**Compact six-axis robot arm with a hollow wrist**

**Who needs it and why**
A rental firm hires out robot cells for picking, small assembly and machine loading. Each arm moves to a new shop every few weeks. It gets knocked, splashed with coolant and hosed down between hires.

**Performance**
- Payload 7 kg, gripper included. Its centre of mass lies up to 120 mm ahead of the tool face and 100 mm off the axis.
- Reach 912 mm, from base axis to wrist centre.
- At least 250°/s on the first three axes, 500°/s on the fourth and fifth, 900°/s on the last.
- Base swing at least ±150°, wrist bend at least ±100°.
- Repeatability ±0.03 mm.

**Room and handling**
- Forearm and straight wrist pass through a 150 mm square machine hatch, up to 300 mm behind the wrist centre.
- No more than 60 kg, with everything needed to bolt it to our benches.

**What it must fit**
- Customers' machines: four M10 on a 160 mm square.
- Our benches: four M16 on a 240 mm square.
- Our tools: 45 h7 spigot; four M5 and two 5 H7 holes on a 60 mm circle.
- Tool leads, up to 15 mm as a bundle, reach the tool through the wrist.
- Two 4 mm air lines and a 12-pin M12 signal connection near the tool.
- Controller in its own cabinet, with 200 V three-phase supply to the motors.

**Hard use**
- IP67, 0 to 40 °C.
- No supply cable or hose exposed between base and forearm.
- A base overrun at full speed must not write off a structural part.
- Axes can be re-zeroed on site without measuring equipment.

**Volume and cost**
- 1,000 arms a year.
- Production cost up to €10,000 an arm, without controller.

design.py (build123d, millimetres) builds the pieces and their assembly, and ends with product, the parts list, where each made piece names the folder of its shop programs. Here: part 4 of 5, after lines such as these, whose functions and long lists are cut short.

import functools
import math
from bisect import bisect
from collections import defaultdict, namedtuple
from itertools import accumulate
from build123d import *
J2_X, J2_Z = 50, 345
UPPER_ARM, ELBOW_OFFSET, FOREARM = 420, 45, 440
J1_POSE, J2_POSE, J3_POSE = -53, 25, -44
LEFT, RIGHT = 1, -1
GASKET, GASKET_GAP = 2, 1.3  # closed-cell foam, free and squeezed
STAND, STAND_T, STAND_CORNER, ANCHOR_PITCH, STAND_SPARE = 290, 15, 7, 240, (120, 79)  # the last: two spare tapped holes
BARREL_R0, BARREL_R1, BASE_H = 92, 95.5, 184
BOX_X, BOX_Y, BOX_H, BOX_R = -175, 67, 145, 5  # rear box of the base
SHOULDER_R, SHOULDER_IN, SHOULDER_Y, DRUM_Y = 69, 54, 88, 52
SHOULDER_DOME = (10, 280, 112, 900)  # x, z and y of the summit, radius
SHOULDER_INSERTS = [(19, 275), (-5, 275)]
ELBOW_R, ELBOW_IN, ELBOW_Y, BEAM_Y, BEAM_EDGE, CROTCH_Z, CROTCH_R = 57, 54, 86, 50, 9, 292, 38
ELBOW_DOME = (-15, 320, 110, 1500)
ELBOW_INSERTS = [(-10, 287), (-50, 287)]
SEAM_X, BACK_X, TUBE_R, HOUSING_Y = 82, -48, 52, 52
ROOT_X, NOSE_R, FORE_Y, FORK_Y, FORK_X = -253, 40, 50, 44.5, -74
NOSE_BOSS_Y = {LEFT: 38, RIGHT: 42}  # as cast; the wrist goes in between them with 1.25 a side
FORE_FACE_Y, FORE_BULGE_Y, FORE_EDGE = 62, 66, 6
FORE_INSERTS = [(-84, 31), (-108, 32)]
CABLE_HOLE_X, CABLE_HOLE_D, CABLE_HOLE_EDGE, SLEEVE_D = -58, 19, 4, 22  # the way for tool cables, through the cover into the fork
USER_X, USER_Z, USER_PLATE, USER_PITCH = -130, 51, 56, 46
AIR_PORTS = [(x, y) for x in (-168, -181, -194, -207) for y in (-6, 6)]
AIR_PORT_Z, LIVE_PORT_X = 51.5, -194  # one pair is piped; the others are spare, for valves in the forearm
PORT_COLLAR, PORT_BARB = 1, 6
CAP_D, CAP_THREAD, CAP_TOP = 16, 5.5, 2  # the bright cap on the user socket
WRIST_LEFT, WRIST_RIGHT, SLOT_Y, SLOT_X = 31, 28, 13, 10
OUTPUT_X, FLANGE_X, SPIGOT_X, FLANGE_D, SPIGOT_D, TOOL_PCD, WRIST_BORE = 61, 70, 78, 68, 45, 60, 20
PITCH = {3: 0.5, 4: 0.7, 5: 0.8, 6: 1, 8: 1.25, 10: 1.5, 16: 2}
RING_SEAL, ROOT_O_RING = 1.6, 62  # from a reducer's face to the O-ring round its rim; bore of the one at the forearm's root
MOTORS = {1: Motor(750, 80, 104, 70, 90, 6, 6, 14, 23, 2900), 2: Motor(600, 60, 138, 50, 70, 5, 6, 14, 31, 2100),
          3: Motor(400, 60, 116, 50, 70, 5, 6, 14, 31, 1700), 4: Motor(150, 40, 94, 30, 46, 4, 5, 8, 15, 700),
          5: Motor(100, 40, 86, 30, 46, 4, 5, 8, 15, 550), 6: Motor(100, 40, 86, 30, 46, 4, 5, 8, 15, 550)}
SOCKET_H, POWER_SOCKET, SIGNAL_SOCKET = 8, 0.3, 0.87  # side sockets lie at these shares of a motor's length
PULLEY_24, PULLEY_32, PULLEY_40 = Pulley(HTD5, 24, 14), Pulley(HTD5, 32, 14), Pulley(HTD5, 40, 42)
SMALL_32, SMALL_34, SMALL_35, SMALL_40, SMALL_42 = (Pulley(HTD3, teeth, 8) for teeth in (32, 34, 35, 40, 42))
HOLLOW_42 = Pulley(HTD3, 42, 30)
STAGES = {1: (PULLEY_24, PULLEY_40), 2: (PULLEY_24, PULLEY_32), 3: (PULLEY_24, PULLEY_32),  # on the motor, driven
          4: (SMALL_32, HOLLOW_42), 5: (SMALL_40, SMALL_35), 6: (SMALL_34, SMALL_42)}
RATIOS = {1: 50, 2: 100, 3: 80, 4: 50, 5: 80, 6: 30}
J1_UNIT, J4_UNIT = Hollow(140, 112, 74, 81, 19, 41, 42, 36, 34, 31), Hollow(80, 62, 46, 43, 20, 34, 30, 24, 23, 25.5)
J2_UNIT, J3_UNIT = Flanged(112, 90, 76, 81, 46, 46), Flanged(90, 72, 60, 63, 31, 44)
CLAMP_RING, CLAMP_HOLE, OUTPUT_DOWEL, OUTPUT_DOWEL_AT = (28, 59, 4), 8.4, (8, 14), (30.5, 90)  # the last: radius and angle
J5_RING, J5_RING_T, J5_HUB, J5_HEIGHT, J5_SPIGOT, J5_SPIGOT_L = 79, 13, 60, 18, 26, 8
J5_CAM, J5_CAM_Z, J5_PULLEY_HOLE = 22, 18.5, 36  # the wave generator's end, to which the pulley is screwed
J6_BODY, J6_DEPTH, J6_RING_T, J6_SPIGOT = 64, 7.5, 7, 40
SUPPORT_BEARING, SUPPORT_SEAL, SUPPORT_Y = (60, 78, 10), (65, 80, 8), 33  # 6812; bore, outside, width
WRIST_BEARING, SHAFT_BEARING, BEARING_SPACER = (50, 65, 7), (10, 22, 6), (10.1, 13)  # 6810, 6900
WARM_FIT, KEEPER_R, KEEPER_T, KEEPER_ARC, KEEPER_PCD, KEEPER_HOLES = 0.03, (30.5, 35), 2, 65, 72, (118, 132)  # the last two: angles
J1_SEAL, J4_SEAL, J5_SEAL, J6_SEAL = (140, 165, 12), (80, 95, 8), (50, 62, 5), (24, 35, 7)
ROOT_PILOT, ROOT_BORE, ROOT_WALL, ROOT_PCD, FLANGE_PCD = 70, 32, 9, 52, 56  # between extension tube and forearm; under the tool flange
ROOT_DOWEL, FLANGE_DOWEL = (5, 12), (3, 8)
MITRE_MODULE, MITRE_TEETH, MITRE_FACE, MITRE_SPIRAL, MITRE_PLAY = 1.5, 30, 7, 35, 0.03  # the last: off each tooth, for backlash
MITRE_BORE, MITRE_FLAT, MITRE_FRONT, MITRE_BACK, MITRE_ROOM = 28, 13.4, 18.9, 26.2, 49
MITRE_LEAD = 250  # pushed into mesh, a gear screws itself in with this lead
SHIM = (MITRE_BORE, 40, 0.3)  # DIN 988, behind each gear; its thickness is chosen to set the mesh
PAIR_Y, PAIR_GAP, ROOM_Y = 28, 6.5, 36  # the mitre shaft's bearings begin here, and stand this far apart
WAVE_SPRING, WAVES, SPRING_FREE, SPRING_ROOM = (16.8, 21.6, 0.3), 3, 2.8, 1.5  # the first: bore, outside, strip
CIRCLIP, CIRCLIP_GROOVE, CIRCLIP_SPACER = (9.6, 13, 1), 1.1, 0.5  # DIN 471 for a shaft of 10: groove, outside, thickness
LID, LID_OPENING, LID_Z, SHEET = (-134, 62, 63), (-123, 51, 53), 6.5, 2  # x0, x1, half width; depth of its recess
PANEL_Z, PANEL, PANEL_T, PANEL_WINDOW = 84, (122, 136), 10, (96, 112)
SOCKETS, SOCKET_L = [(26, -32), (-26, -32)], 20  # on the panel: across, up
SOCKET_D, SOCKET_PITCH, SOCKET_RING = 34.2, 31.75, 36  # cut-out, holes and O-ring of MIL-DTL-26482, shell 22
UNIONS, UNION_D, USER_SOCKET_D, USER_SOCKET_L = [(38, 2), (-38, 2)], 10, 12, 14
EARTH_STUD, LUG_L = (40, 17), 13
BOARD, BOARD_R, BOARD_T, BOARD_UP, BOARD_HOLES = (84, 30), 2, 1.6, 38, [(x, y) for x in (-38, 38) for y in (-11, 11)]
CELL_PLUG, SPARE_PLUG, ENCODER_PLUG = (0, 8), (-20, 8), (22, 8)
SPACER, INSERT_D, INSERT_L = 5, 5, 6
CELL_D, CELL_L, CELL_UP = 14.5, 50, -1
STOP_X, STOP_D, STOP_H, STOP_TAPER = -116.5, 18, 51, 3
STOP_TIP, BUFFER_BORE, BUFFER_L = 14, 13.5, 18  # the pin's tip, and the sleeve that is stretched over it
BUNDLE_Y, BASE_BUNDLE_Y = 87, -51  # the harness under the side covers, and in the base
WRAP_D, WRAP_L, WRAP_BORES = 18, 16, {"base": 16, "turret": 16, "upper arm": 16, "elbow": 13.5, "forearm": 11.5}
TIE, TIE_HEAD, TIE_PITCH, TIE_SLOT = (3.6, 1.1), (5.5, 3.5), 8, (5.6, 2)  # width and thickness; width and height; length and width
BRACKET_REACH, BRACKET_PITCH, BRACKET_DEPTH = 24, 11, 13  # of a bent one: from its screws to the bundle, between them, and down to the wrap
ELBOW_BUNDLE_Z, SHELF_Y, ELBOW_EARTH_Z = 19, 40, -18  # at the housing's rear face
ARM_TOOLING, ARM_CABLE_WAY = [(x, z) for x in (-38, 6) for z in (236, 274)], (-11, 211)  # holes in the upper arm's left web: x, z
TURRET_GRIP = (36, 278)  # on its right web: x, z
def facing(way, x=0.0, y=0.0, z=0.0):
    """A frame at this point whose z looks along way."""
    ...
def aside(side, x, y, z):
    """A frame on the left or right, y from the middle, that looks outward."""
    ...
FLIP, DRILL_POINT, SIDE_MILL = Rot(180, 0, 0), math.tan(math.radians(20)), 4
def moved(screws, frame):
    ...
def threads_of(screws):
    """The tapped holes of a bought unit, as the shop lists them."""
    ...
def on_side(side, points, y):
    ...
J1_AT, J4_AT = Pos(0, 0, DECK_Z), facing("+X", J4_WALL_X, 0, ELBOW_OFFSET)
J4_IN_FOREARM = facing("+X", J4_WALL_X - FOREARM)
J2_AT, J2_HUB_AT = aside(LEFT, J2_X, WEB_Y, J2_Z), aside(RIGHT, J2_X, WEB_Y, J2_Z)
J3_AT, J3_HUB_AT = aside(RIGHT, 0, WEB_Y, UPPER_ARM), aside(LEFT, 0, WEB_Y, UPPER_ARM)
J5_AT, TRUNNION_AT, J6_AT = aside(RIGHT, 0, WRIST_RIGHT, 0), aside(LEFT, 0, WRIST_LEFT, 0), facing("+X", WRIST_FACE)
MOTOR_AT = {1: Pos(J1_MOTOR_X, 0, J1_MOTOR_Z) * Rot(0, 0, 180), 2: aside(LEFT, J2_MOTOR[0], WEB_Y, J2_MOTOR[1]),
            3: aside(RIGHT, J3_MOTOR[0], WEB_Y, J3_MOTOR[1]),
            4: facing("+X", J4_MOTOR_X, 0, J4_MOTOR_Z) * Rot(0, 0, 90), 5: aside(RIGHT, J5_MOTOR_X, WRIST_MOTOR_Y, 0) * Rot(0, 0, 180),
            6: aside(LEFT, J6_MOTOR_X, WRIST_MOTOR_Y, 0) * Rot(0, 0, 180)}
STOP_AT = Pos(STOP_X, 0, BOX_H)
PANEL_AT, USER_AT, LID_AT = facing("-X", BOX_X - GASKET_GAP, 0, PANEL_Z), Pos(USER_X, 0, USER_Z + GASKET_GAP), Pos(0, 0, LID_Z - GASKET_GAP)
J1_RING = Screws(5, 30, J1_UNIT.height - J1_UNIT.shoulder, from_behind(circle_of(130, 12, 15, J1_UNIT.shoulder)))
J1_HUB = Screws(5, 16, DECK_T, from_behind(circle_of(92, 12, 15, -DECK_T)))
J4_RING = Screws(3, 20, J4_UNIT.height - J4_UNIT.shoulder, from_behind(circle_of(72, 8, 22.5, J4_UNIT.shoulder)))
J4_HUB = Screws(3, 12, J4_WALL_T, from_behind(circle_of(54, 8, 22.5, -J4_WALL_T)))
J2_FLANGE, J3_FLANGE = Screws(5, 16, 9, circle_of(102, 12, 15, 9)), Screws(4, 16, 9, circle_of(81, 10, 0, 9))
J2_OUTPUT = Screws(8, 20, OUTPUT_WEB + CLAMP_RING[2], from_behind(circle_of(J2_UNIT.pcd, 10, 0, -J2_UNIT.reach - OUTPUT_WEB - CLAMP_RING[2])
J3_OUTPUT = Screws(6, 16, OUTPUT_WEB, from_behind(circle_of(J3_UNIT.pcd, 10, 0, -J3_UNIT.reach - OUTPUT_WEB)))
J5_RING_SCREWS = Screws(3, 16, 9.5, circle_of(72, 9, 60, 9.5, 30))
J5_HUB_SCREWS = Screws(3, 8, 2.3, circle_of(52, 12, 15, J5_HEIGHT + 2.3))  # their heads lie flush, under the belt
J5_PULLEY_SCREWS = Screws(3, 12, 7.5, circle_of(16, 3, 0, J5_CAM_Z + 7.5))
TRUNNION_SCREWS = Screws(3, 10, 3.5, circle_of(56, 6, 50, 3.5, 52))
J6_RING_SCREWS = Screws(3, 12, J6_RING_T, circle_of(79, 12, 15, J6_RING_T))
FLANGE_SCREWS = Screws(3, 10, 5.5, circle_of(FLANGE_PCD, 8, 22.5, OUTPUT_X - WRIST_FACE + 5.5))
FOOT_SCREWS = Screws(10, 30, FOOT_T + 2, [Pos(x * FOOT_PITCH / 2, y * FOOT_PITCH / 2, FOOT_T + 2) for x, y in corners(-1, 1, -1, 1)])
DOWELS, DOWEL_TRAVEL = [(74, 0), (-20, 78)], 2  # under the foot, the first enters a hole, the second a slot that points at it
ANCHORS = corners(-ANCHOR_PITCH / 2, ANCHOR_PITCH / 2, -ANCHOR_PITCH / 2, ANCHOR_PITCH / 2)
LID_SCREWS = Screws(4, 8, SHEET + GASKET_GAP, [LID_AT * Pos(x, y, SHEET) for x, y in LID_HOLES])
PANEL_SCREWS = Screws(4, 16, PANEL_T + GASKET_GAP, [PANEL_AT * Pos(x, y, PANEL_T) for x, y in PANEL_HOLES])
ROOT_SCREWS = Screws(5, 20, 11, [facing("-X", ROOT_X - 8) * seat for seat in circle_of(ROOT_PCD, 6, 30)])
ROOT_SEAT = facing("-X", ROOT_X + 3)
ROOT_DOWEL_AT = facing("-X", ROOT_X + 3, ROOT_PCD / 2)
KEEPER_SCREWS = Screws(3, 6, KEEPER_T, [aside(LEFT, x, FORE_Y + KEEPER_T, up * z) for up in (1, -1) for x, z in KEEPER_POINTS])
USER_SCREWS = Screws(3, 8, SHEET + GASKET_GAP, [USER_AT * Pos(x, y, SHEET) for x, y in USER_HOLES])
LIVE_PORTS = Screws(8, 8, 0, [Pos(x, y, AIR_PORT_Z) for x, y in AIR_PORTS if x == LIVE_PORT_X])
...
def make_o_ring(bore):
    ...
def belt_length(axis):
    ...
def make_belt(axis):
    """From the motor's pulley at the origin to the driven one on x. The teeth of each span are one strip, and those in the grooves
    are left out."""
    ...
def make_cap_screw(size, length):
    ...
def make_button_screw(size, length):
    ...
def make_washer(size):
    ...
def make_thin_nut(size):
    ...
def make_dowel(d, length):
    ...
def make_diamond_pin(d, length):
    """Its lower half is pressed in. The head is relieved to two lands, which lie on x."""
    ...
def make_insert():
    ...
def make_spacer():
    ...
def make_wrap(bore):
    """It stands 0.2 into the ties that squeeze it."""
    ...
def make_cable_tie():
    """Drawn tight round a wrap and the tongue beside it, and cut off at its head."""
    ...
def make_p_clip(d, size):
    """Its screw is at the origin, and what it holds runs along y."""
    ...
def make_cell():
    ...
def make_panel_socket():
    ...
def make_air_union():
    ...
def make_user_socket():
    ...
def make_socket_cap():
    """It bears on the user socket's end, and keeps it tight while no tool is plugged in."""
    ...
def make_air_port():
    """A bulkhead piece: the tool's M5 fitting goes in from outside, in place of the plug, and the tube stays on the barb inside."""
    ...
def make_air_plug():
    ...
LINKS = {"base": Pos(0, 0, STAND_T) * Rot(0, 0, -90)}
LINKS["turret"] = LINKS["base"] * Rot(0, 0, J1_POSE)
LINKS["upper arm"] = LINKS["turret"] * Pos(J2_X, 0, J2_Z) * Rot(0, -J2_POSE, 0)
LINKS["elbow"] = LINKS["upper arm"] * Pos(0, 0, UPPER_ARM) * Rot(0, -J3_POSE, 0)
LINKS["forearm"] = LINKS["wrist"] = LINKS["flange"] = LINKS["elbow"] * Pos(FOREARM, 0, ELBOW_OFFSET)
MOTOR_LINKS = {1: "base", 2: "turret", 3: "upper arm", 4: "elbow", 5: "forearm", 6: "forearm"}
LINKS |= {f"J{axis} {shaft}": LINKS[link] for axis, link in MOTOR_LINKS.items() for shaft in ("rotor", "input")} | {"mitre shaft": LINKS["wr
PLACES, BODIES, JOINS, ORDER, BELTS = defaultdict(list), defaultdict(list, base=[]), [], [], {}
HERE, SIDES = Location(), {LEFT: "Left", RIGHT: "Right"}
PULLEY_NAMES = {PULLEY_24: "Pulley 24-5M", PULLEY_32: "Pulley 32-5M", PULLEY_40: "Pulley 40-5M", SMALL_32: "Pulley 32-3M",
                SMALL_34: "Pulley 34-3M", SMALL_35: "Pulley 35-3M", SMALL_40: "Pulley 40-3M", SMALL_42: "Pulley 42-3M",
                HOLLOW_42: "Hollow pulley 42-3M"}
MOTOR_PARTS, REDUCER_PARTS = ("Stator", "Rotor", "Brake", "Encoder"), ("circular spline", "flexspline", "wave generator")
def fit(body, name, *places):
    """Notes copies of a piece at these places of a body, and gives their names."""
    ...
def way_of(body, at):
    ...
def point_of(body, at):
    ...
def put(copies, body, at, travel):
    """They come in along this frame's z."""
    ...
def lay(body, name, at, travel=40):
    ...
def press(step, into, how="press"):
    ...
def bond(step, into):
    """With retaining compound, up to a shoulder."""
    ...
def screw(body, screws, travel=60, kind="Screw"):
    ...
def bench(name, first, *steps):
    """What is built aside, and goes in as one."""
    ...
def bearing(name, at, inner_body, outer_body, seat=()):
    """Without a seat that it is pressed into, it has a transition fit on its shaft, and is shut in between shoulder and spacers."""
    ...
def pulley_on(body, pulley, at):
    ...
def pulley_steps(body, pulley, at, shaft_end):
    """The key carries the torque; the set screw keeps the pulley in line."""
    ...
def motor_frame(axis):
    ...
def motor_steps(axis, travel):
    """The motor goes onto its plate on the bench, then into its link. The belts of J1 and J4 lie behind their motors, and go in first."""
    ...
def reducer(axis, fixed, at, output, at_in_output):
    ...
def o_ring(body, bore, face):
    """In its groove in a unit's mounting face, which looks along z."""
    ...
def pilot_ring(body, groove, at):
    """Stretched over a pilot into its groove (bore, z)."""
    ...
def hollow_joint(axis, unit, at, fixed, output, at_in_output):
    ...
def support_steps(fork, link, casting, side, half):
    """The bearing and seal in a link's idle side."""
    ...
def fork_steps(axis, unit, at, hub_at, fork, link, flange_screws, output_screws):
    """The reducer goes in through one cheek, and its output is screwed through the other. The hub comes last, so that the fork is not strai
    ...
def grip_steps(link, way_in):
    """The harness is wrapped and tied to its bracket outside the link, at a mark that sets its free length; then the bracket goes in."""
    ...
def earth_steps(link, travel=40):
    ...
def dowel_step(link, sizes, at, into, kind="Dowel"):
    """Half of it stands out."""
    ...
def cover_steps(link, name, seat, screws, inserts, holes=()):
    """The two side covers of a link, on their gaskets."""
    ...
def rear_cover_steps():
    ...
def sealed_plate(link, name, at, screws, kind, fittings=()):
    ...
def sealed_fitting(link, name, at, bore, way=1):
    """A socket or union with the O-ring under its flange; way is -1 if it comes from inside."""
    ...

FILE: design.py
def build_base():
    base, turret = fit("base", "Base"), fit("turret", "Turret")
    head = bench("turret", turret, put(hollow_joint(1, J1_UNIT, J1_AT, "base", "turret", J1_AT), "turret", FLIP, 40),
                 screw("turret", moved(J1_RING, J1_AT), 90))
    pin = press(lay("base", "Stop pin", STOP_AT), base)
    return bench("base", base, press(lay("base", "Lip seal 140x165x12", Pos(0, 0, BASE_H - J1_SEAL[2])), base),
                 pin, press(lay("base", "Stop buffer", STOP_AT * Pos(0, 0, STOP_H - BUFFER_L)), pin["put"]),
                 put(head, "base", HERE, 100), screw("base", moved(J1_HUB, J1_AT), 180), *motor_steps(1, 160),
                 *grip_steps("base", [(-30, 0, 30), (0, 0, 60)]), *earth_steps("base", 90),
                 *sealed_plate("base", "Base lid", LID_AT, LID_SCREWS, "Button screw"))


CELL_CLIP_AT = PANEL_AT * CELL_SCREW.seats[0] * Pos(0, 0, -CELL_SCREW.grip) * Rot(0, 0, 90)
CELL_AT, BOARD_AT = CELL_CLIP_AT * Pos(CELL_D / 2 + 7, 0, CELL_D / 2 + 1) * Rot(90, 0, 0), PANEL_AT * Pos(0, BOARD_UP, -SPACER) * FLIP
PANEL_EARTH_AT = PANEL_AT * Pos(*EARTH_STUD) * FLIP * Rot(0, 0, 180)


def panel_fittings():
    inward, outside = PANEL_AT * FLIP, lambda point: PANEL_AT * Pos(*point, PANEL_T)
    JOINS.append(["Cell-1", "Cell clip-1", "clamp"])
    return [*(sealed_fitting("base", name, outside(point), SOCKET_RING) for name, point in zip(("Power socket", "Signal socket"), SOCKETS)),
            screw("base", moved(SOCKET_SCREWS, PANEL_AT)),
            *(sealed_fitting("base", "Air union", outside(point), UNION_D + 1) for point in UNIONS),
            put(fit("base", "Nut M10", *(PANEL_AT * Pos(x, y) * FLIP for x, y in UNIONS)), "base", inward, 30),
            put(fit("base", "Spacer", *(BOARD_AT * Pos(x, y, -SPACER) for x, y in BOARD_HOLES)), "base", inward, 30),
            lay("base", "Battery board", BOARD_AT), screw("base", moved(BOARD_SCREWS, PANEL_AT)),
            put(bench("cell", fit("base", "Cell clip", CELL_CLIP_AT), lay("base", "Cell", CELL_AT, 60)), "base", inward, 30),
            screw("base", moved(CELL_SCREW, PANEL_AT)),
            lay("base", "Earth lug", PANEL_EARTH_AT), screw("base", moved(EARTH_SCREW, PANEL_AT))]


def gear_steps(body, hand, at, shaft):
    """The gear slides onto its flat, against its shim, and is bonded once the mesh is set."""
    return [put(fit(body, "Shim", at * Pos(0, 0, MITRE_BACK)), body, at * FLIP, 30),
            bond(put(fit(body, f"{SIDES[hand]}-hand mitre gear", at), body, at * FLIP, 30), shaft)]


def build_wrist():
    body, along = fit("wrist", "Wrist body"), facing("+X")
    j6 = reducer(6, "wrist", J6_AT, "flange", J6_AT)
    j6_ready = bench("J6 reducer", j6, o_ring("wrist", J6_BODY + 2, J6_AT * FLIP), o_ring("flange", J6_SPIGOT + 2, facing("+X", OUTPUT_X)),
                     *gear_steps("J6 input", RIGHT, along, j6[2:]))
    flange = fit("flange", "Tool flange", along)
    flange_ready = bench("flange", flange, dowel_step("flange", FLANGE_DOWEL, facing("-X", OUTPUT_X, FLANGE_PCD / 2), flange),
                         press(lay("flange", "Lip seal 24x35x7", along * Pos(0, 0, SPIGOT_X - J6_SEAL[2])), flange))
    return bench("wrist", body, press(lay("wrist", "Wrist tube", along, 70), body), put(j6_ready, "wrist", along, 80),
                 screw("wrist", moved(J6_RING_SCREWS, J6_AT)),
                 put(flange_ready, "flange", along, 40), screw("flange", moved(FLANGE_SCREWS, J6_AT)),
                 put(reducer(5, "forearm", J5_AT, "wrist", J5_AT), "wrist", J5_AT, 30), screw("wrist", moved(J5_RING_SCREWS, J5_AT)),
                 pilot_ring("forearm", (J5_HUB, J5_HEIGHT - RING_SEAL), J5_AT))


def build_trunnion():
    """The wave spring lies between the rib and the outer bearing. Through the circlip it pulls the shaft until the inner bearing stands on
    the rib's other side, so that neither has play."""
    left, shaft = aside(LEFT, 0, 0, 0), fit("mitre shaft", "Mitre shaft", aside(LEFT, 0, 0, 0))
    inner, outer = ([put(bearing("6900", left * Pos(0, 0, y), "mitre shaft", "wrist"), "wrist", left, 40),
                     lay("mitre shaft", f"Bearing spacer {length:g}", left * Pos(0, 0, y + SHAFT_BEARING[2]))]
                    for y, length in ((PAIR_Y, PAIR_GAP), (PAIR_END - SHAFT_BEARING[2], CIRCLIP_SPACER)))
    geared = bench("mitre shaft", shaft, *gear_steps("mitre shaft", LEFT, left, shaft), *inner)
    return bench("trunnion", fit("wrist", "Trunnion", TRUNNION_AT),
                 pilot_ring("wrist", (MITRE_ROOM, 0), TRUNNION_AT * Pos(0, 0, TRUNNION.grooves[0][1]) * FLIP), put(geared, "wrist", left * FLIP, 50),
                 lay("wrist", "Wave spring", TRUNNION_AT * Pos(0, 0, RIB_END)), *outer,
                 press(lay("mitre shaft", "Circlip", left * Pos(0, 0, CIRCLIP_Y)), shaft, "snap"),
                 *pulley_steps("mitre shaft", SMALL_42, left * Pos(0, 0, PULLEY_Y1) * FLIP, left))


def build_forearm():
    forearm, tube, left = fit("forearm", "Forearm"), fit("forearm", "Extension tube"), aside(LEFT, 0, 0, 0)
    to_left, forward = Vector(way_of("forearm", left)), Vector(way_of("forearm", facing("+X")))
    user = [sealed_fitting("forearm", "User socket", USER_AT, USER_SOCKET_D + 1, -1), lay("forearm", "Nut M12", USER_AT * Pos(0, 0, SHEET)),
            lay("forearm", "Socket cap", USER_AT * Pos(0, 0, USER_SOCKET_L))]
    plugs = fit("forearm", "Air plug", *SPARE_PORTS.seats, *(seat * Pos(0, 0, PORT_COLLAR) for seat in LIVE_PORTS.seats))
    shift = (NOSE_BOSS_Y[LEFT] - WRIST_LEFT + WRIST_RIGHT + J5_CAM_Z - NOSE_BOSS_Y[RIGHT]) / 2
    shoulder = left * Pos(0, 0, FORE_Y - WRIST_BEARING[2])
    keepers = fit("forearm", "Bearing keeper", aside(LEFT, 0, FORE_Y, 0), aside(LEFT, 0, FORE_Y + KEEPER_T, 0) * FLIP)
    # The J5 reducer alone locates the wrist; the 6810 lies against its shoulder, and the seal flush with that.
    return bench("forearm", forearm, o_ring("forearm", ROOT_O_RING, ROOT_SEAT), dowel_step("forearm", ROOT_DOWEL, ROOT_DOWEL_AT, forearm),
                 put(tube, "forearm", facing("-X"), 30), screw("forearm", ROOT_SCREWS, 130),
                 put(hollow_joint(4, J4_UNIT, J4_AT, "elbow", "forearm", J4_IN_FOREARM), "forearm", facing("-X"), 40),
                 screw("forearm", moved(J4_RING, J4_IN_FOREARM), 80),
                 {"put": build_wrist(), "path": [list(to_left * (shift - 1.25)), list(to_left * 1.25 + forward * 1.5), list(forward * 110)]},
                 screw("forearm", moved(J5_HUB_SCREWS, J5_AT), kind="Button screw"),
                 put(build_trunnion(), "wrist", left, 60) | {"lead": MITRE_LEAD, "at": point_of("wrist", left)},
                 screw("wrist", moved(TRUNNION_SCREWS, TRUNNION_AT), kind="Button screw"),
                 press(put(fit("forearm", "Lip seal 50x62x5", shoulder * FLIP), "forearm", left, 40), forearm),
                 put(bearing("6810", shoulder, "wrist", "forearm", forearm), "forearm", left, 40),
                 put(keepers, "forearm", left, 20), screw("forearm", KEEPER_SCREWS),
                 put(pulley_on("J5 input", SMALL_35, J5_AT * J5_PULLEY_AT), "forearm", J5_AT, 30), screw("J5 input", moved(J5_PULLEY_SCREWS, J5_AT)),
                 *motor_steps(5, 120), *earth_steps("forearm"),
                 put(fit("forearm", "Air port", *LIVE_PORTS.seats), "forearm", HERE, 30), put(plugs, "forearm", HERE, 30),
                 *sealed_plate("forearm", "User plate", USER_AT, USER_SCREWS, "Screw", user))


def build_robot():
    stand = fit("base", "Stand plate", Pos(0, 0, -STAND_T))
    steps = [{"put": stand}, press(put(fit("base", "Dowel 8x18", *(Pos(x, y, -10) for x, y in DOWELS)), "base", HERE, 30), stand),
             put(build_base(), "base", HERE, 40),
             *({"put": fit("base", name, seat * Pos(0, 0, z)), "path": [[0, 0, 45], list(Vector(point_of("base", seat)[:2]))]}
               for seat in FOOT_SCREWS.seats for name, z in (("Washer M10", -2), ("Black screw M10x30", 0)))]
    arm, housing = fit("upper arm", "Upper arm"), fit("elbow", "Elbow housing")
    steps += [put(bench("upper arm", arm, *support_steps("turret", "upper arm", arm, RIGHT, DRUM_Y)), "upper arm", HERE, 170),
              *fork_steps(2, J2_UNIT, J2_AT, J2_HUB_AT, "turret", "upper arm", J2_FLANGE, J2_OUTPUT)]
    j4_seal = press(lay("elbow", "Lip seal 80x95x8", facing("+X", SEAM_X - J4_SEAL[2], 0, ELBOW_OFFSET)), housing)
    steps += [put(bench("elbow", housing, *support_steps("upper arm", "elbow", housing, LEFT, HOUSING_Y), j4_seal), "upper arm", HERE, 170),
              *fork_steps(3, J3_UNIT, J3_AT, J3_HUB_AT, "upper arm", "elbow", J3_FLANGE, J3_OUTPUT)]
    steps += [put(build_forearm(), "elbow", J4_AT, 90), screw("elbow", moved(J4_HUB, J4_AT), 130), *motor_steps(4, 130),
              *(step for link in ("turret", "upper arm", "elbow") for step in grip_steps(link, [(0, 0, 70)])),
              *grip_steps("forearm", [(0, 0, 1), (-45, 0, 0), (0, 0, 80)]), *motor_steps(6, 120),
              *earth_steps("turret"), *earth_steps("upper arm"), *earth_steps("elbow"),
              *sealed_plate("base", "Base panel", PANEL_AT, PANEL_SCREWS, "Button screw", panel_fittings()),
              *cover_steps("turret", "shoulder", SHOULDER_Y, SHOULDER_COVER_SCREWS, lambda side: on_dome(SHOULDER_INSERTS, SHOULDER_DOME, side)),
              *cover_steps("upper arm", "elbow", ELBOW_Y, ELBOW_COVER_SCREWS, lambda side: on_dome(ELBOW_INSERTS, ELBOW_DOME, side)),
              *cover_steps("forearm", "forearm", FORE_Y, FORE_COVER_SCREWS, lambda side: on_side(side, FORE_INSERTS, FORE_FACE_Y + 0.5),
                           [CABLE_HOLE_X]),
              *rear_cover_steps(),
              put(fit("base", "Washer M16", *(Pos(x, y) for x, y in ANCHORS)), "base", HERE, 40),
              put(fit("base", "Anchor screw", *(Pos(x, y, 3) for x, y in ANCHORS)), "base", HERE, 50)]
    ORDER.extend(steps)


build_robot()


# ---------------------------------------------------------------- the harness
# As in such robots, it has no jackets or screens: fine-stranded ETFE wires, single for the motors and in twisted pairs for the signals,
# lie loose and greased in an open braided sleeve, and slide on each other. The wires of one plug are drawn as the round that they fill
Lead = namedtuple("Lead", "d finish")
POWER = {axis: Lead(4.5 if axis <= 3 else 4, "black plastic") for axis in MOTORS}
ENCODER, TOOL, AIR = Lead(3.5, "grey plastic"), Lead(4, "orange plastic"), Lead(4, "blue plastic")
EARTH, PLUS, MINUS = Lead(2, "#9acd32 plastic"), Lead(1.2, "red plastic"), Lead(1.2, "black plastic")
LEAD_BEND, TRUNK_BEND = 3.1, 22  # one lead alone, in diameters; the bundle
# Each keeps its place in the bundle (across, up), and those that leave first lie outside; so the bundle's middle moves as it thins.
POWER_LANES = {2: (2.7, -5.4), 3: (2.1, 5.6), 4: (-1.4, -5.6), 5: (0.8, 1.8), 6: (-0.3, -1.9)}
ENCODER_LANES = {2: (5.8, -3.1), 3: (6.1, 0.8), 4: (3.2, -0.9), 5: (-6.5, 0.5), 6: (-5.3, 3.6)}
TOOL_LANE, EARTH_LANES, AIR_LANES = (-1.8, 4.6), [(3.7, 2), (-6.8, -2.1)], {LEFT: (-4, -2.8), RIGHT: (-2.9, 0.9)}
MIDDLES = {"elbow": (-1.9, -0.5), "forearm": (-3, 0.9)}
SOCKET_X, OVER_MOTORS = BOX_X - GASKET_GAP - PANEL_T + SOCKET_L, 25
POWER_Y, SIGNAL_Y = (-across for across, _ in SOCKETS)

def stations(link, *points, bend=None):
    """Corners of a cable's way. Without a bend, it takes its own least one."""
    return [(link, (LINKS[link] * Pos(*xyz)).position, bend) for xyz in points]


def trunk(link, *points):
    return stations(link, *points, bend=TRUNK_BEND)


# The bundle is tied once in each link, ahead of that link's plugs and lug, so that each free length twists with one joint alone.
# Laid straight at the middle of each range, J1 twists 450 mm by 170 degrees each way, J2 380 by 108, J3 360 by 130 and J4 375 by 190.
# That shears a motor wire's skin by 0.6 % and an earth wire's by under 0.9 %; a 6 mm cable at its rated 180 degrees a metre bears 0.94 %.
POWER_HEAD = trunk("base", (SOCKET_X, POWER_Y, SOCKET_Z), (-152, POWER_Y, SOCKET_Z), (-120, BASE_BUNDLE_Y, SOCKET_Z))
SIGNAL_HEAD = trunk("base", (SOCKET_X, SIGNAL_Y, SOCKET_Z), *((SOCKET_X + TRUNK_BEND + 1, y, SOCKET_Z) for y in (SIGNAL_Y, BASE_BUNDLE_Y)))
TO_TURRET = (trunk("base", (58, BASE_BUNDLE_Y, SOCKET_Z), (58, 6, SOCKET_Z), (0, 0, SOCKET_Z))
             + trunk("turret", (0, 0, 207), (50, -4, 218), *((TURRET_GRIP[0], -BUNDLE_Y, z) for z in (220, 296))))
TO_ARM = (TO_TURRET + trunk("turret", (J2_X, -BUNDLE_Y, J2_Z))
          + trunk("upper arm", (0, -12, 0), *((ARM_CABLE_WAY[0], y, ARM_CABLE_WAY[1]) for y in (-12, BUNDLE_Y))))
ELBOW_BUNDLE = (SHELF_Y - BRACKET_REACH, ELBOW_BUNDLE_Z)
TO_ELBOW = (TO_ARM + trunk("upper arm", (-48, BUNDLE_Y, 250), (-42, BUNDLE_Y, 412), (0, BUNDLE_Y, UPPER_ARM))
            + trunk("elbow", (0, *ELBOW_BUNDLE)))
TO_FOREARM = TO_ELBOW + trunk("elbow", (-95, *ELBOW_BUNDLE), (-91, -18, 72), (5, 0, ELBOW_OFFSET))


def beside(line, place, start=0):
    """The corners of a lane along this centre line, from one of them on. The bundle starts out along the base's x."""
    def offset(body):
        return sum((way * (p - m) for way, p, m in zip(ways, place, MIDDLES.get(body, (0, 0)))), Vector())

    ways = Plane(LINKS["base"]).y_dir, Vector(0, 0, 1)
    lane = [(line[0][0], line[0][1] + offset(line[0][0]), None)]
    for (_, a, _), (body, b, bend), (_, c, _) in zip(line, line[1:], line[2:]):
        before, after = (b - a).normalized(), (c - b).normalized()
        inward = offset(body).dot((after - before * before.dot(after)).normalized())
        ways = [way - before * (way.dot(after) / (1 + before.dot(after))) for way in ways]
        lane.append((body, b + offset(body), bend - inward))
        ways = [way - after * way.dot(after) for way in ways]
    return [(*lane[start][:2], None), *lane[start + 1:], (line[-1][0], line[-1][1] + offset(line[-1][0]), None)]


def cable(lead, corners):
    """Straight runs, and an arc at each corner."""
    ways = [(b - a).normalized() for (_, a, _), (_, b, _) in zip(corners, corners[1:])]
    through = [(corners[0][0], corners[0][1], ways[0])]
    for (body, point, bend), before, after in zip(corners[1:], ways, ways[1:]):
        bend, half = bend or LEAD_BEND * lead.d, math.acos(min(before.dot(after), 1)) / 2
        arc = [(point - before * bend * math.tan(half), before),
               (point + (after - before).normalized() * bend * (1 / math.cos(half) - 1), (before + after).normalized()),
               (point + after * bend * math.tan(half), after)]
        through += [(body, spot, way) for spot, way in arc[::1 if half > 0.4 else 2] if (spot - through[-1][1]).dot(way) > 2]
    through[len(through) - ((corners[-1][1] - through[-1][1]).length < 2):] = [(corners[-1][0], corners[-1][1], ways[-1])]
    return {"d": lead.d, "finish": lead.finish,
            "through": [[body, [round(v, 2) for v in spot], [round(v, 4) for v in way]] for body, spot, way in through]}


def motor_cable(axis, power):
    """Phases, earth and brake from the power socket, or the encoder's supply, battery and data from the signal socket."""
    lead, head, lanes = (POWER[axis], POWER_HEAD, POWER_LANES) if power else (ENCODER, SIGNAL_HEAD, ENCODER_LANES)
    link, half, foot = MOTOR_LINKS[axis], socket_half(axis), motor_frame(axis) * motor_socket(axis, power)
    (x, y, z), top = (foot * Pos(0, 0, SOCKET_H / 2 + 0.5)).position, tuple((foot * Pos(0, 0, SOCKET_H - 1)).position)
    if axis == 1:
        pin = (POWER_Y + 9, SOCKET_Z + 9) if power else (SIGNAL_Y - 9, SOCKET_Z - 9)
        return cable(lead, stations(link, (SOCKET_X, *pin), (-151, *pin), (-137, y, z), top))
    line, tail = {2: (TO_TURRET[:-1] + stations(link, (TURRET_GRIP[0], -BUNDLE_Y, 312)), [(x, y, 312), (x, y, z + half)]),
                  3: (TO_ARM, [(x, BUNDLE_Y, z), top]),
                  4: (TO_ELBOW + stations(link, (x, *ELBOW_BUNDLE)), [(x, y, z + half)]),
                  5: (TO_FOREARM + stations(link, (-227, 0, 0)), [(-206, y / 4, -28), (x, y, -28), (x, y, z - half)]),
                  6: (TO_FOREARM + stations(link, (-228 if power else x - 1, 0, 0)), [(x - 13, y, z), top] if power else [(x, y + half, z)])}[axis]
    return cable(lead, beside(head + line, lanes[axis]) + stations(link, *tail))


def user_cable():
    tail = stations("forearm", (-206, 0, OVER_MOTORS), (USER_X, 0, OVER_MOTORS), (USER_X, 0, USER_Z + GASKET_GAP - 8))
    return cable(TOOL, beside(SIGNAL_HEAD + TO_FOREARM + stations("forearm", (-227, 0, 0)), TOOL_LANE) + tail)


def air_tube(side):
    y, z, port = side * UNIONS[0][0], PANEL_Z + UNIONS[0][1], (LIVE_PORT_X, side * abs(AIR_PORTS[0][1]))
    lane = beside(POWER_HEAD[-1:] + TO_FOREARM + stations("forearm", (-229, 0, 0)), AIR_LANES[side])
    tail = stations("forearm", (*port, OVER_MOTORS + 2), (*port, AIR_PORT_Z - LIVE_PORTS.length - PORT_BARB))
    return cable(AIR, stations("base", (SOCKET_X, y, z), (-152, y, z)) + lane + tail)


def battery_leads():
    """From each pole of the cell to the board, and from the board to the encoders' cores at the signal socket."""
    on_board = lambda x, y, z: (BOARD_AT * Pos(x, y, z)).position
    pole = lambda way, out: (CELL_AT * Pos(0, 0, way * (CELL_L / 2 + out))).position
    leads = []
    for way, lead in ((-1, PLUS), (1, MINUS)):
        x, y = CELL_PLUG[0] + way * 1.25, CELL_PLUG[1]
        leads.append(cable(lead, stations("base", pole(way, 0), pole(way, 9), on_board(x, y, 22), on_board(x, y, BOARD_T))))
        x, y, pin = ENCODER_PLUG[0] + way * 1.25, ENCODER_PLUG[1], (SIGNAL_Y + 2 * way, SOCKET_Z + 13)
        leads.append(cable(lead, stations("base", on_board(x, y, BOARD_T), on_board(x, y, 24), (-146, *pin), (SOCKET_X, *pin))))
    return leads


def earth_wires():
    """From the power socket's earth pins to the panel and the base, and on from each link's lug to the next one's."""
    def lug(link, at=None):
        return stations(link, *(((at or EARTH_AT[link]) * Pos(LUG_L + out, 0, 2)).position for out in (10, 0)))

    def pin(up):
        return stations("base", *((x, POWER_Y + 12, SOCKET_Z + up) for x in (SOCKET_X, -156)))

    def link_wire(k, line, start, before, after):
        """It joins the bundle ahead of its own link's ties, and leaves it behind the next link's."""
        first, second = list(BRACKETS)[k:k + 2]
        (_, a, _), *lane = beside(POWER_HEAD[-1:] + line, EARTH_LANES[k % 2], start)
        way, wrap = (lane[0][1] - a).normalized(), (LINKS[first] * BRACKET_AT[first] * WRAP_AT[BRACKETS[first]]).position
        entry = (first, a + way * ((wrap - a).dot(way) - WRAP_L), None)
        return lug(first)[::-1] + stations(first, *before) + [entry, *lane] + stations(second, *after) + lug(second)

    round_motor = stations("base", *((x, -BASE_BUNDLE_Y, SOCKET_Z) for x in (-128, -26)))
    return [cable(EARTH, way) for way in (
        pin(2) + stations("base", (-152, -17, PANEL_Z + EARTH_STUD[1])) + lug("base", PANEL_EARTH_AT), pin(-2) + round_motor + lug("base"),
        link_wire(0, TO_TURRET, 0, [], []),
        link_wire(1, TO_ARM, len(TO_TURRET) - 1, [(20, -BUNDLE_Y, 286), (20, -BUNDLE_Y, 262)], [(18, BUNDLE_Y, 250)]),
        link_wire(2, TO_ELBOW + stations("elbow", (-64, *ELBOW_BUNDLE)), len(TO_ARM) - 1,
                  [(-3, 74, 240), (-14, 74, 223), (-22, 58, 218), (-22, 36, 218)], [(-64, SHELF_Y, 5)]),
        link_wire(3, TO_FOREARM + stations("forearm", (-227, 0, 0)), len(TO_ELBOW), [(-52, 22, 5), (-19, 16, 5)], [(-212, -4, -12)]))]


def harness():
    return [*(motor_cable(axis, power) for axis in MOTORS for power in (True, False)), user_cable(), air_tube(LEFT), air_tube(RIGHT),
            *battery_leads(), *earth_wires()]


def placed(name, piece):
    return [place * piece for place in PLACES[name]]


# ---------------------------------------------------------------- the pieces, joints and drives as the shop lists them
def made(material, finish, *names):
    return {name: {"folder": name.lower().replace(" ", "_").replace("-", "_"), "material": material, "finish": finish} for name in names}


def bought(label, material, finish, grams, **words):
    return {"bought": label, "material": material, "finish": finish, "grams": round(grams, 1), **words}


def stud(size, pitch, z0, z1, male=True):
    return [{"male": male, "d": size, "pitch": pitch, "from": [0, 0, z0], "to": [0, 0, z1]}]


def made_pieces():
    pairs = [f"{side} {name} cover" for name in ("shoulder", "elbow", "forearm") for side in SIDES.values()]
    return (made("aluminium A356", "#1b1b1d paint", "Base") | made("aluminium A356", "#b4b4b6 paint", "Turret", "Upper arm")
            | made("aluminium A356", "white paint", "Elbow housing", "Extension tube", "Forearm", "Wrist body")
            | made("PC-ABS V0", "white paint", *pairs, "Rear cover")
            | made("mild steel S235", "blackened steel", "Stand plate") | made("steel DC01", "#1b1b1d paint", "Base lid")
            | made("aluminium 5052-H32", "#1b1b1d paint", "Base panel")
            | made("aluminium 5052-H32", "aluminium", "User plate", *(name for name in PLACES if "otor plate" in name))
            | made("aluminium 6061-T6", "aluminium", *PULLEY_NAMES.values(), "Cable tube J1", "Cable tube J4")
            | made("steel C45", "blackened steel", "Mitre shaft") | made("structural steel S355", "zinc steel", "Stop pin")
            | made("structural steel S355", "blackened steel", "Clamp ring") | made("steel DC01", "zinc steel", "Bearing keeper", *BRACKETS.values())
            | made("stainless steel 420", "stainless steel", "Support hub", "Trunnion") | made("steel C45", "chrome", "Tool flange")
            | made("stainless steel 303", "stainless steel", "Wrist tube") | made("FR4", "green plastic", "Battery board")
            | made("foam", "grey rubber", *(name for name in PLACES if name.endswith("gasket"))))


def bought_units():
    units = {}
    for motor in MOTORS.values():
        label = f"AC servo motor {motor.watts} W 200 V, {motor.frame} frame, 6500 rpm, with 24 V brake and absolute encoder"
        for part, share, finish in zip(MOTOR_PARTS, (0.52, 0.2, 0.22, 0.06), ("black paint", "steel", "dark grey paint", "#a02020 plastic")):
            units[f"{part} {motor.watts} W"] = bought(label, "steel", finish, share * motor.grams)
    reducers = {1: ("hollow, size 32", 3300, J1_HUB, None, None), 2: ("long cup, size 32", 1650, None, J2_OUTPUT, None),
                3: ("long cup, size 25", 1000, None, J3_OUTPUT, None), 4: ("hollow, size 17", 850, J4_HUB, None, None),
                5: ("flat, size 17", 550, J5_HUB_SCREWS, None, J5_PULLEY_SCREWS), 6: ("hollow flat, size 17", 600, None, FLANGE_SCREWS, None)}
    for axis, (kind, grams, *tappings) in reducers.items():
        label = f"strain wave reducer, {kind}, {RATIOS[axis]}:1, sealed, with input and crossed-roller output bearings"
        for part, share, screws in zip(REDUCER_PARTS, (0.5, 0.33, 0.17), tappings):
            dark = (axis, part) in ((6, "circular spline"), (5, "flexspline"))
            units[f"J{axis} {part}"] = bought(label, "steel", "blackened steel" if dark else "steel", share * grams,
                                              threads=threads_of(screws) if screws else [])
        profile = STAGES[axis][0].profile
        units[f"Belt J{axis}"] = bought(f"toothed belt HTD {belt_length(axis)}-{profile.pitch}M-{profile.width}", "rubber",
                                        "black rubber", belt_length(axis) * profile.width * profile.pitch / 1400)
    for ring, share in (("inner", 0.4), ("outer", 0.6)):
        units |= {f"Bearing 6812 {ring} ring": bought("ball bearing 6812-2RS, 60 x 78 x 10", "steel", "steel", 105 * share),
                  f"Bearing 6900 {ring} ring": bought("ball bearing 6900-2RS C3, 10 x 22 x 6", "steel", "steel", 9.5 * share),
                  f"Bearing 6810 {ring} ring": bought("ball bearing 6810-2RS C3, 50 x 65 x 7", "steel", "steel", 52 * share)}
    for hand in SIDES.values():
        label = f"spiral mitre gear m{MITRE_MODULE} x {MITRE_TEETH}, {hand.lower()} hand, case-hardened, teeth ground, sold in matched pairs"
        units[f"{hand}-hand mitre gear"] = bought(label, "steel", "steel", 40)
    for bore in WRAP_BORES.values():
        units[f"Harness wrap {bore:g}"] = bought(f"NBR sheet 1 mm, {WRAP_L} wide, wound round the harness", "rubber NBR", "black rubber",
                                                 (WRAP_D ** 2 - bore ** 2) / 60)
    for d, outside, width in (J1_SEAL, SUPPORT_SEAL, J4_SEAL, J5_SEAL, J6_SEAL):
        label = f"rotary shaft seal FKM {d} x {outside} x {width}, with dust lip"
        units[f"Lip seal {d}x{outside}x{width}"] = bought(label, "rubber FKM", "#7a4632 rubber", d * width / 20)
    return units | {
        "Power socket": bought("flange socket MIL-DTL-26482 shell 22, insert 22-41, 250 V, 14 pins of 13 A and 27 of 7.5 A, IP67", "aluminium",
                               "aluminium", 60),
        "Signal socket": bought("flange socket MIL-DTL-26482 shell 22, insert 22-55, 55 pins, used at 24 V, IP67", "aluminium", "aluminium", 60),
        "User socket": bought("panel socket M12, 12 pins, 30 V 1.5 A, keyed, IP67", "brass", "nickel", 20,
                              threads=stud(USER_SOCKET_D, 1, USER_SOCKET_L, 0)),
        "Socket cap": bought("sealing cap M12, IP67", "brass", "nickel", 7, threads=stud(USER_SOCKET_D, 1, -CAP_THREAD, 0, False)),
        "Air union": bought("bulkhead push-in union for 4 mm tube", "brass", "nickel", 12, threads=stud(UNION_D, 0.75, 0, -SOCKET_L)),
        "Air port": bought("bulkhead air port M8 with sealing washer, M5 female outside and a barb for 4 mm tube inside", "brass", "nickel", 3,
                           threads=stud(LIVE_PORTS.size, PITCH[LIVE_PORTS.size], 0, -LIVE_PORTS.length)
                           + stud(SPARE_PORTS.size, PITCH[SPARE_PORTS.size], PORT_COLLAR, -SPARE_PORTS.length - 0.5, False)),
        "Air plug": bought("blanking plug M5 with sealing washer", "brass", "nickel", 2,
                           threads=stud(SPARE_PORTS.size, PITCH[SPARE_PORTS.size], 0, -SPARE_PORTS.length)),
        "Shim": bought("shim ring DIN 988 {} x {} x {}".format(*SHIM), "steel", "steel", 1.5),
        "Wave spring": bought(f"bearing preload wave spring {WAVE_SPRING[0]} x {WAVE_SPRING[1]} x {WAVE_SPRING[2]}, {WAVES} waves, "
                              f"{SPRING_FREE} high, 60 N at {SPRING_ROOM}", "spring steel", "steel", 0.35, flexible=True),
        "Circlip": bought("circlip DIN 471 10 x 1", "spring steel", "blackened steel", 0.35, flexible=True),
        "Diamond pin 8x14": bought("diamond locating pin 8 x 14, hardened, shank m6, head e7", "steel", "steel", 5),
        "Spacer": bought("spacer 3.4 x 6 x 5", "brass", "nickel", 0.8),
        "Cell": bought("primary lithium cell ER14505, 3.6 V 2.6 Ah, with leads and plug", "steel", "#5a3c8c plastic", 18),
        "Earth lug": bought("crimp ring terminal M4, for one or two wires of 1.25 mm2", "copper", "tin", 0.6),
        "Anchor screw": bought("socket cap screw M16 x 45", "steel", "blackened steel", 70, hosted=True),
        "Cell clip": bought("P-clip 14.5 mm", "PA6", "white plastic", 1),
        "Cable tie": bought(f"cable tie {TIE[0]} x 140, heat-stabilised, 180 N", "PA6", "black plastic", 0.4, flexible=True),
        "Stop buffer": bought(f"urethane sleeve 95 Shore A, {BUFFER_BORE} x {STOP_D} x {BUFFER_L}", "rubber", "black rubber", 2.5)}


def standard_parts():
    # Cap screws are class 12.9 and button heads 10.9, all with threadlocker; dowels are m6; O-rings are NBR 70.
    parts = {"Insert M4": {"bought": f"INSERT M4x{INSERT_L}"},
             "Nut M10": {"bought": "ISO4035 M10x0.75"}, "Nut M12": {"bought": "ISO4035 M12x1", "finish": "nickel"}}
    standards = {"Screw": "ISO4762", "Black screw": "ISO4762", "Button screw": "ISO7380", "Set screw": "ISO4026", "Washer": "ISO7089",
                 "O-ring": "ORING"}
    for name in PLACES:
        kind, _, size = name.rpartition(" ")
        if kind in standards:
            finish = "black rubber" if kind == "O-ring" else "zinc steel" if kind in ("Screw", "Button screw") else "blackened steel"
            parts[name] = {"bought": f"{standards[kind]} {size}", "finish": finish}
        elif kind == "Dowel":
            parts[name] = {"bought": f"ISO2338 {size}"}
        elif kind == "Bearing spacer":
            parts[name] = bought("ground spacer ring {} x {} x {}".format(*BEARING_SPACER, size), "steel", "steel", 0.4 * float(size))
        elif kind == "Key":
            parts[name] = bought(f"parallel key DIN 6885 A {size}", "steel", "steel", math.prod(map(int, size.split("x"))) * 0.0073)
        elif kind == "Limiter":
            parts[name] = bought(f"knurled compression limiter {size}", "brass", "nickel", {"M3": 0.06, "M4": 0.1}[size[:2]] * float(size[3:]))
    return parts


# carrier, link, frame of the axis, range from the zero pose, angle as drawn, degrees a second, rated and peak N m
# Rated is the motor's torque through belt and reducer at 70 to 80 %, at J3 the reducer's own lower rating;
# peak is the limit set in the amplifier, to spare the reducer.
# J3 counts from the upper arm; against the level, as the controller shows it, J2's lean of 80 makes its end 270.
AXES = {1: ("base", "turret", HERE, (-170, 170), J1_POSE, 300, 140, 280),
        2: ("turret", "upper arm", facing("-Y"), (-135, 80), J2_POSE, 280, 178, 400),
        3: ("upper arm", "elbow", facing("-Y"), (-70, 190), J3_POSE, 360, 82, 178),
        4: ("elbow", "forearm", facing("+X"), (-190, 190), 0, 550, 21, 44),
        5: ("forearm", "wrist", facing("-Y"), (-120, 120), 0, 550, 16.6, 29), 6: ("wrist", "flange", facing("+X"), (-360, 360), 0, 1000, 9.4, 16)}


def mechanism():
    hinge = lambda name, on, moves, at, way: {"name": name, "type": "hinge", "on": on, "moves": moves, "at": at, "axis": way}
    joints, couples, drives = [], [], []
    for axis, (carrier, link, frame, limits, pose, speed, rated, peak) in AXES.items():
        name, at, way = f"J{axis}", point_of(link, frame), way_of(link, frame)
        shaft, rotor, belt = f"{name} input", f"{name} rotor", BELTS[axis]
        joints += [hinge(name, carrier, link, at, way) | {"range": [limit - pose for limit in limits]}, hinge(shaft, carrier, shaft, at, way)]
        couples.append({"follows": shaft, "drive": name, "ratio": -RATIOS[axis], "between": [f"{name} wave generator-1", f"{name} flexspline-1"],
                        "unit": True})
        if axis == 6:
            shaft, way = "mitre shaft", way_of(link, facing("-Y"))
            joints.append(hinge(shaft, carrier, shaft, at, way))
            couples.append({"follows": shaft, "drive": "J6 input", "ratio": 1, "between": [f"{hand}-hand mitre gear-1" for hand in SIDES.values()]})
        joints.append(hinge(rotor, MOTOR_LINKS[axis], rotor, point_of(rotor, MOTOR_AT[axis]), way))
        couples.append({"follows": rotor, "drive": shaft, "between": [belt["driver"][0], belt["driven"][0]], "belt": f"Belt {name}-1"})
        drives.append({"joint": name, "by": belt["motor"], "rated": rated, "peak": peak, "speed": speed, "brake": True}
                      | ({"with": "J5"} if axis == 6 else {}))
    return {"joints": joints, "couples": couples, "drives": drives}


def pose(seconds, *angles):
    return {"move": {f"J{axis}": angle - AXES[axis][4] for axis, angle in enumerate(angles, 1)}, "seconds": seconds}


if __name__ == "__main__":
    assembly = Compound(children=[
        *placed("Stand plate", make_stand_plate()),  # Stand plate
        *placed("Base", make_base()),  # Base
        *placed("Turret", make_turret()),  # Turret
        *placed("Upper arm", make_upper_arm()),  # Upper arm
        *placed("Elbow housing", make_elbow_housing()),  # Elbow housing
        *placed("Extension tube", make_extension()),  # Extension tube
        *placed("Forearm", make_forearm()),  # Forearm
        *placed("Wrist body", make_wrist_body()),  # Wrist body
        *placed("Tool flange", make_tool_flange()),  # Tool flange
        *placed("Left shoulder cover", make_shoulder_cover(LEFT)),  # Left shoulder cover
        *placed("Right shoulder cover", make_shoulder_cover(RIGHT)),  # Right shoulder cover
        *placed("Left elbow cover", make_elbow_cover(LEFT)),  # Left elbow cover
        *placed("Right elbow cover", make_elbow_cover(RIGHT)),  # Right elbow cover
        *placed("Left forearm cover", make_forearm_cover(LEFT)),  # Left forearm cover
        *placed("Right forearm cover", make_forearm_cover(RIGHT)),  # Right forearm cover
        *placed("Rear cover", make_rear_cover()),  # Rear cover
        *placed("Base lid", make_lid()),  # Base lid
        *placed("Base panel", make_panel()),  # Base panel
        *placed("User plate", make_user_plate()),  # User plate
        *placed("Battery board", make_battery_board()),  # Battery board
        *placed("Shoulder gasket", make_shoulder_gasket()),  # Shoulder gasket
        *placed("Elbow gasket", make_elbow_gasket()),  # Elbow gasket
        *placed("Forearm gasket", make_forearm_gasket()),  # Forearm gasket
        *placed("Sleeve gasket", make_sleeve_gasket()),  # Sleeve gasket
        *placed("Rear gasket", make_rear_gasket()),  # Rear gasket
        *placed("Base lid gasket", make_lid_gasket()),  # Base lid gasket
        *placed("Base panel gasket", make_panel_gasket()),  # Base panel gasket
        *placed("User plate gasket", make_user_gasket()),  # User plate gasket
        *placed("Motor plate J1", make_motor_plate(1)),  # Motor plate J1
        *placed("Motor plate J2", make_motor_plate(2)),  # Motor plate J2
        *placed("Motor plate J3", make_motor_plate(3)),  # Motor plate J3
        *placed("Motor plate J4", make_motor_plate(4)),  # Motor plate J4
        *placed("Small motor plate", make_motor_plate(5)),  # Small motor plate
        *placed("Tie plate", make_tie_plate()),  # Tie plate
        *placed("Tie angle", make_bent_bracket("Tie angle")),  # Tie angle
        *placed("Tie stirrup", make_bent_bracket("Tie stirrup")),  # Tie stirrup
        *placed("Bearing keeper", make_bearing_keeper()),  # Bearing keeper
        *placed("Clamp ring", make_clamp_ring()),  # Clamp ring
        *placed("Pulley 24-5M", make_pulley(PULLEY_24)),  # Pulley 24-5M
        *placed("Pulley 32-5M", make_pulley(PULLEY_32)),  # Pulley 32-5M
        *placed("Pulley 40-5M", make_pulley(PULLEY_40)),  # Pulley 40-5M
        *placed("Pulley 32-3M", make_pulley(SMALL_32)),  # Pulley 32-3M
        *placed("Pulley 34-3M", make_pulley(SMALL_34)),  # Pulley 34-3M
        *placed("Pulley 35-3M", make_pulley(SMALL_35)),  # Pulley 35-3M
        *placed("Pulley 40-3M", make_pulley(SMALL_40)),  # Pulley 40-3M
        *placed("Pulley 42-3M", make_pulley(SMALL_42)),  # Pulley 42-3M
        *placed("Hollow pulley 42-3M", make_pulley(HOLLOW_42)),  # Hollow pulley 42-3M
        *placed("Support hub", make_support_hub()),  # Support hub
        *placed("Trunnion", make_trunnion()),  # Trunnion
        *placed("Mitre shaft", make_mitre_shaft()),  # Mitre shaft
        *placed("Stop pin", make_stop_pin()),  # Stop pin
        *placed("Cable tube J1", make_cable_tube(J1_UNIT)),  # Cable tube J1
        *placed("Cable tube J4", make_cable_tube(J4_UNIT)),  # Cable tube J4
        *placed("Wrist tube", make_wrist_tube()),  # Wrist tube
        *placed("Stator 750 W", make_motor(1)[0]),  # Stator 750 W
        *placed("Rotor 750 W", make_motor(1)[1]),  # Rotor 750 W
        *placed("Brake 750 W", make_motor(1)[2]),  # Brake 750 W
        *placed("Encoder 750 W", make_motor(1)[3]),  # Encoder 750 W
        *placed("Stator 600 W", make_motor(2)[0]),  # Stator 600 W
        *placed("Rotor 600 W", make_motor(2)[1]),  # Rotor 600 W
        *placed("Brake 600 W", make_motor(2)[2]),  # Brake 600 W
        *placed("Encoder 600 W", make_motor(2)[3]),  # Encoder 600 W
        *placed("Stator 400 W", make_motor(3)[0]),  # Stator 400 W
        *placed("Rotor 400 W", make_motor(3)[1]),  # Rotor 400 W
        *placed("Brake 400 W", make_motor(3)[2]),  # Brake 400 W
        *placed("Encoder 400 W", make_motor(3)[3]),  # Encoder 400 W
        *placed("Stator 150 W", make_motor(4)[0]),  # Stator 150 W
        *placed("Rotor 150 W", make_motor(4)[1]),  # Rotor 150 W
        *placed("Brake 150 W", make_motor(4)[2]),  # Brake 150 W
        *placed("Encoder 150 W", make_motor(4)[3]),  # Encoder 150 W
        *placed("Stator 100 W", make_motor(5)[0]),  # Stator 100 W
        *placed("Rotor 100 W", make_motor(5)[1]),  # Rotor 100 W
        *placed("Brake 100 W", make_motor(5)[2]),  # Brake 100 W
        *placed("Encoder 100 W", make_motor(5)[3]),  # Encoder 100 W
        *placed("J1 circular spline", make_hollow_reducer(J1_UNIT)[0]),  # J1 circular spline
        *placed("J1 flexspline", make_hollow_reducer(J1_UNIT)[1]),  # J1 flexspline
        *placed("J1 wave generator", make_hollow_reducer(J1_UNIT)[2]),  # J1 wave generator
        *placed("J2 circular spline", make_flanged_reducer(J2_UNIT)[0]),  # J2 circular spline
        *placed("J2 flexspline", make_flanged_reducer(J2_UNIT)[1]),  # J2 flexspline
        *placed("J2 wave generator", make_flanged_reducer(J2_UNIT)[2]),  # J2 wave generator
        *placed("J3 circular spline", make_flanged_reducer(J3_UNIT)[0]),  # J3 circular spline
        *placed("J3 flexspline", make_flanged_reducer(J3_UNIT)[1]),  # J3 flexspline
        *placed("J3 wave generator", make_flanged_reducer(J3_UNIT)[2]),  # J3 wave generator
        *placed("J4 circular spline", make_hollow_reducer(J4_UNIT)[0]),  # J4 circular spline
        *placed("J4 flexspline", make_hollow_reducer(J4_UNIT)[1]),  # J4 flexspline
        *placed("J4 wave generator", make_hollow_reducer(J4_UNIT)[2]),  # J4 wave generator
        *placed("J5 circular spline", make_j5_reducer()[0]),  # J5 circular spline
        *placed("J5 flexspline", make_j5_reducer()[1]),  # J5 flexspline
        *placed("J5 wave generator", make_j5_reducer()[2]),  # J5 wave generator
        *placed("J6 circular spline", make_j6_reducer()[0]),  # J6 circular spline
        *placed("J6 flexspline", make_j6_reducer()[1]),  # J6 flexspline
        *placed("J6 wave generator", make_j6_reducer()[2]),  # J6 wave generator
        *placed("Left-hand mitre gear", make_mitre_gear(LEFT)),  # Left-hand mitre gear
        *placed("Right-hand mitre gear", make_mitre_gear(RIGHT)),  # Right-hand mitre gear
        *placed("Shim", make_ring(*SHIM)),  # Shim
        *placed("Belt J1", make_belt(1)),  # Belt J1
        *placed("Belt J2", make_belt(2)),  # Belt J2
        *placed("Belt J3", make_belt(3)),  # Belt J3
        *placed("Belt J4", make_belt(4)),  # Belt J4
        *placed("Belt J5", make_belt(5)),  # Belt J5
        *placed("Belt J6", make_belt(6)),  # Belt J6
        *placed("Bearing 6812 inner ring", make_bearing(SUPPORT_BEARING)[0]),  # Bearing 6812 inner ring
        *placed("Bearing 6812 outer ring", make_bearing(SUPPORT_BEARING)[1]),  # Bearing 6812 outer ring
        *placed("Bearing 6810 inner ring", make_bearing(WRIST_BEARING)[0]),  # Bearing 6810 inner ring
        *placed("Bearing 6810 outer ring", make_bearing(WRIST_BEARING)[1]),  # Bearing 6810 outer ring
        *placed("Bearing 6900 inner ring", make_bearing(SHAFT_BEARING)[0]),  # Bearing 6900 inner ring
        *placed("Bearing 6900 outer ring", make_bearing(SHAFT_BEARING)[1]),  # Bearing 6900 outer ring
        *placed("Bearing spacer 6.5", make_ring(*BEARING_SPACER, PAIR_GAP)),  # Bearing spacer 6.5
        *placed("Bearing spacer 0.5", make_ring(*BEARING_SPACER, CIRCLIP_SPACER)),  # Bearing spacer 0.5
        *placed("Wave spring", make_wave_spring()),  # Wave spring
        *placed("Circlip", make_circlip()),  # Circlip
        *placed("Lip seal 140x165x12", make_lip_seal(J1_SEAL)),  # Lip seal 140x165x12
        *placed("Lip seal 65x80x8", make_lip_seal(SUPPORT_SEAL)),  # Lip seal 65x80x8
        *placed("Lip seal 80x95x8", make_lip_seal(J4_SEAL)),  # Lip seal 80x95x8
        *placed("Lip seal 50x62x5", make_lip_seal(J5_SEAL)),  # Lip seal 50x62x5
        *placed("Lip seal 24x35x7", make_lip_seal(J6_SEAL)),  # Lip seal 24x35x7
        *placed("O-ring 11x1", make_o_ring(11)),  # O-ring 11x1
        *placed("O-ring 138x1", make_o_ring(138)),  # O-ring 138x1
        *placed("O-ring 13x1", make_o_ring(13)),  # O-ring 13x1
        *placed("O-ring 36x1", make_o_ring(36)),  # O-ring 36x1
        *placed("O-ring 42x1", make_o_ring(42)),  # O-ring 42x1
        *placed("O-ring 47x1", make_o_ring(47)),  # O-ring 47x1
        *placed("O-ring 48x1", make_o_ring(48)),  # O-ring 48x1
        *placed("O-ring 55x1", make_o_ring(55)),  # O-ring 55x1
        *placed("O-ring 58x1", make_o_ring(58)),  # O-ring 58x1
        *placed("O-ring 62x1", make_o_ring(62)),  # O-ring 62x1
        *placed("O-ring 66x1", make_o_ring(66)),  # O-ring 66x1
        *placed("O-ring 68x1", make_o_ring(68)),  # O-ring 68x1
        *placed("O-ring 71x1", make_o_ring(71)),  # O-ring 71x1
        *placed("O-ring 74x1", make_o_ring(74)),  # O-ring 74x1
        *placed("O-ring 76x1", make_o_ring(76)),  # O-ring 76x1
        *placed("O-ring 78x1", make_o_ring(78)),  # O-ring 78x1
        *placed("O-ring 92x1", make_o_ring(92)),  # O-ring 92x1
        *placed("Power socket", make_panel_socket()),  # Power socket
        *placed("Signal socket", make_panel_socket()),  # Signal socket
        *placed("User socket", make_user_socket()),  # User socket

        *placed("Socket cap", make_socket_cap()),  # Socket cap
        *placed("Air union", make_air_union()),  # Air union
        *placed("Air port", make_air_port()),  # Air port
        *placed("Cell", make_cell()),  # Cell
        *placed("Cell clip", make_p_clip(CELL_D, 3)),  # Cell clip
        *placed("Cable tie", make_cable_tie()),  # Cable tie
        *placed("Stop buffer", make_ring(BUFFER_BORE, STOP_D, BUFFER_L)),  # Stop buffer
        *placed("Insert M4", make_insert()),  # Insert M4
        *placed("Spacer", make_spacer()),  # Spacer
        *placed("Harness wrap 16", make_wrap(WRAP_BORES["base"])),  # Harness wrap 16
        *placed("Harness wrap 13.5", make_wrap(WRAP_BORES["elbow"])),  # Harness wrap 13.5
        *placed("Harness wrap 11.5", make_wrap(WRAP_BORES["forearm"])),  # Harness wrap 11.5
        *placed("Air plug", make_air_plug()),  # Air plug
        *placed("Washer M5", make_washer(5)),  # Washer M5
        *placed("Dowel 8x18", make_dowel(8, 18)),  # Dowel 8x18
        *placed("Diamond pin 8x14", make_diamond_pin(*OUTPUT_DOWEL)),  # Diamond pin 8x14
        *placed("Dowel 5x12", make_dowel(*ROOT_DOWEL)),  # Dowel 5x12
        *placed("Dowel 3x8", make_dowel(*FLANGE_DOWEL)),  # Dowel 3x8
        *placed("Nut M10", make_thin_nut(10)),  # Nut M10
        *placed("Nut M12", make_thin_nut(12)),  # Nut M12
        *placed("Washer M10", make_washer(10)),  # Washer M10
        *placed("Washer M16", make_washer(16)),  # Washer M16
        *placed("Screw M3x6", make_cap_screw(3, 6)),  # Screw M3x6
        *placed("Screw M3x8", make_cap_screw(3, 8)),  # Screw M3x8
        *placed("Screw M3x10", make_cap_screw(3, 10)),  # Screw M3x10
        *placed("Screw M3x12", make_cap_screw(3, 12)),  # Screw M3x12
        *placed("Screw M3x16", make_cap_screw(3, 16)),  # Screw M3x16
        *placed("Screw M3x20", make_cap_screw(3, 20)),  # Screw M3x20
        *placed("Screw M4x6", make_cap_screw(4, 6)),  # Screw M4x6
        *placed("Screw M4x8", make_cap_screw(4, 8)),  # Screw M4x8
        *placed("Screw M4x10", make_cap_screw(4, 10)),  # Screw M4x10
        *placed("Screw M4x12", make_cap_screw(4, 12)),  # Screw M4x12
        *placed("Screw M4x16", make_cap_screw(4, 16)),  # Screw M4x16
        *placed("Screw M5x10", make_cap_screw(5, 10)),  # Screw M5x10
        *placed("Screw M5x12", make_cap_screw(5, 12)),  # Screw M5x12
        *placed("Screw M5x14", make_cap_screw(5, 14)),  # Screw M5x14
        *placed("Screw M5x16", make_cap_screw(5, 16)),  # Screw M5x16
        *placed("Screw M5x20", make_cap_screw(5, 20)),  # Screw M5x20
        *placed("Screw M5x30", make_cap_screw(5, 30)),  # Screw M5x30
        *placed("Screw M6x12", make_cap_screw(6, 12)),  # Screw M6x12
        *placed("Screw M6x16", make_cap_screw(6, 16)),  # Screw M6x16
        *placed("Screw M8x20", make_cap_screw(8, 20)),  # Screw M8x20
        *placed("Black screw M10x30", make_cap_screw(10, 30)),  # Black screw M10x30
        *placed("Button screw M3x8", make_button_screw(3, 8)),  # Button screw M3x8
        *placed("Button screw M3x10", make_button_screw(3, 10)),  # Button screw M3x10
        *placed("Button screw M4x8", make_button_screw(4, 8)),  # Button screw M4x8
        *placed("Button screw M4x16", make_button_screw(4, 16)),  # Button screw M4x16
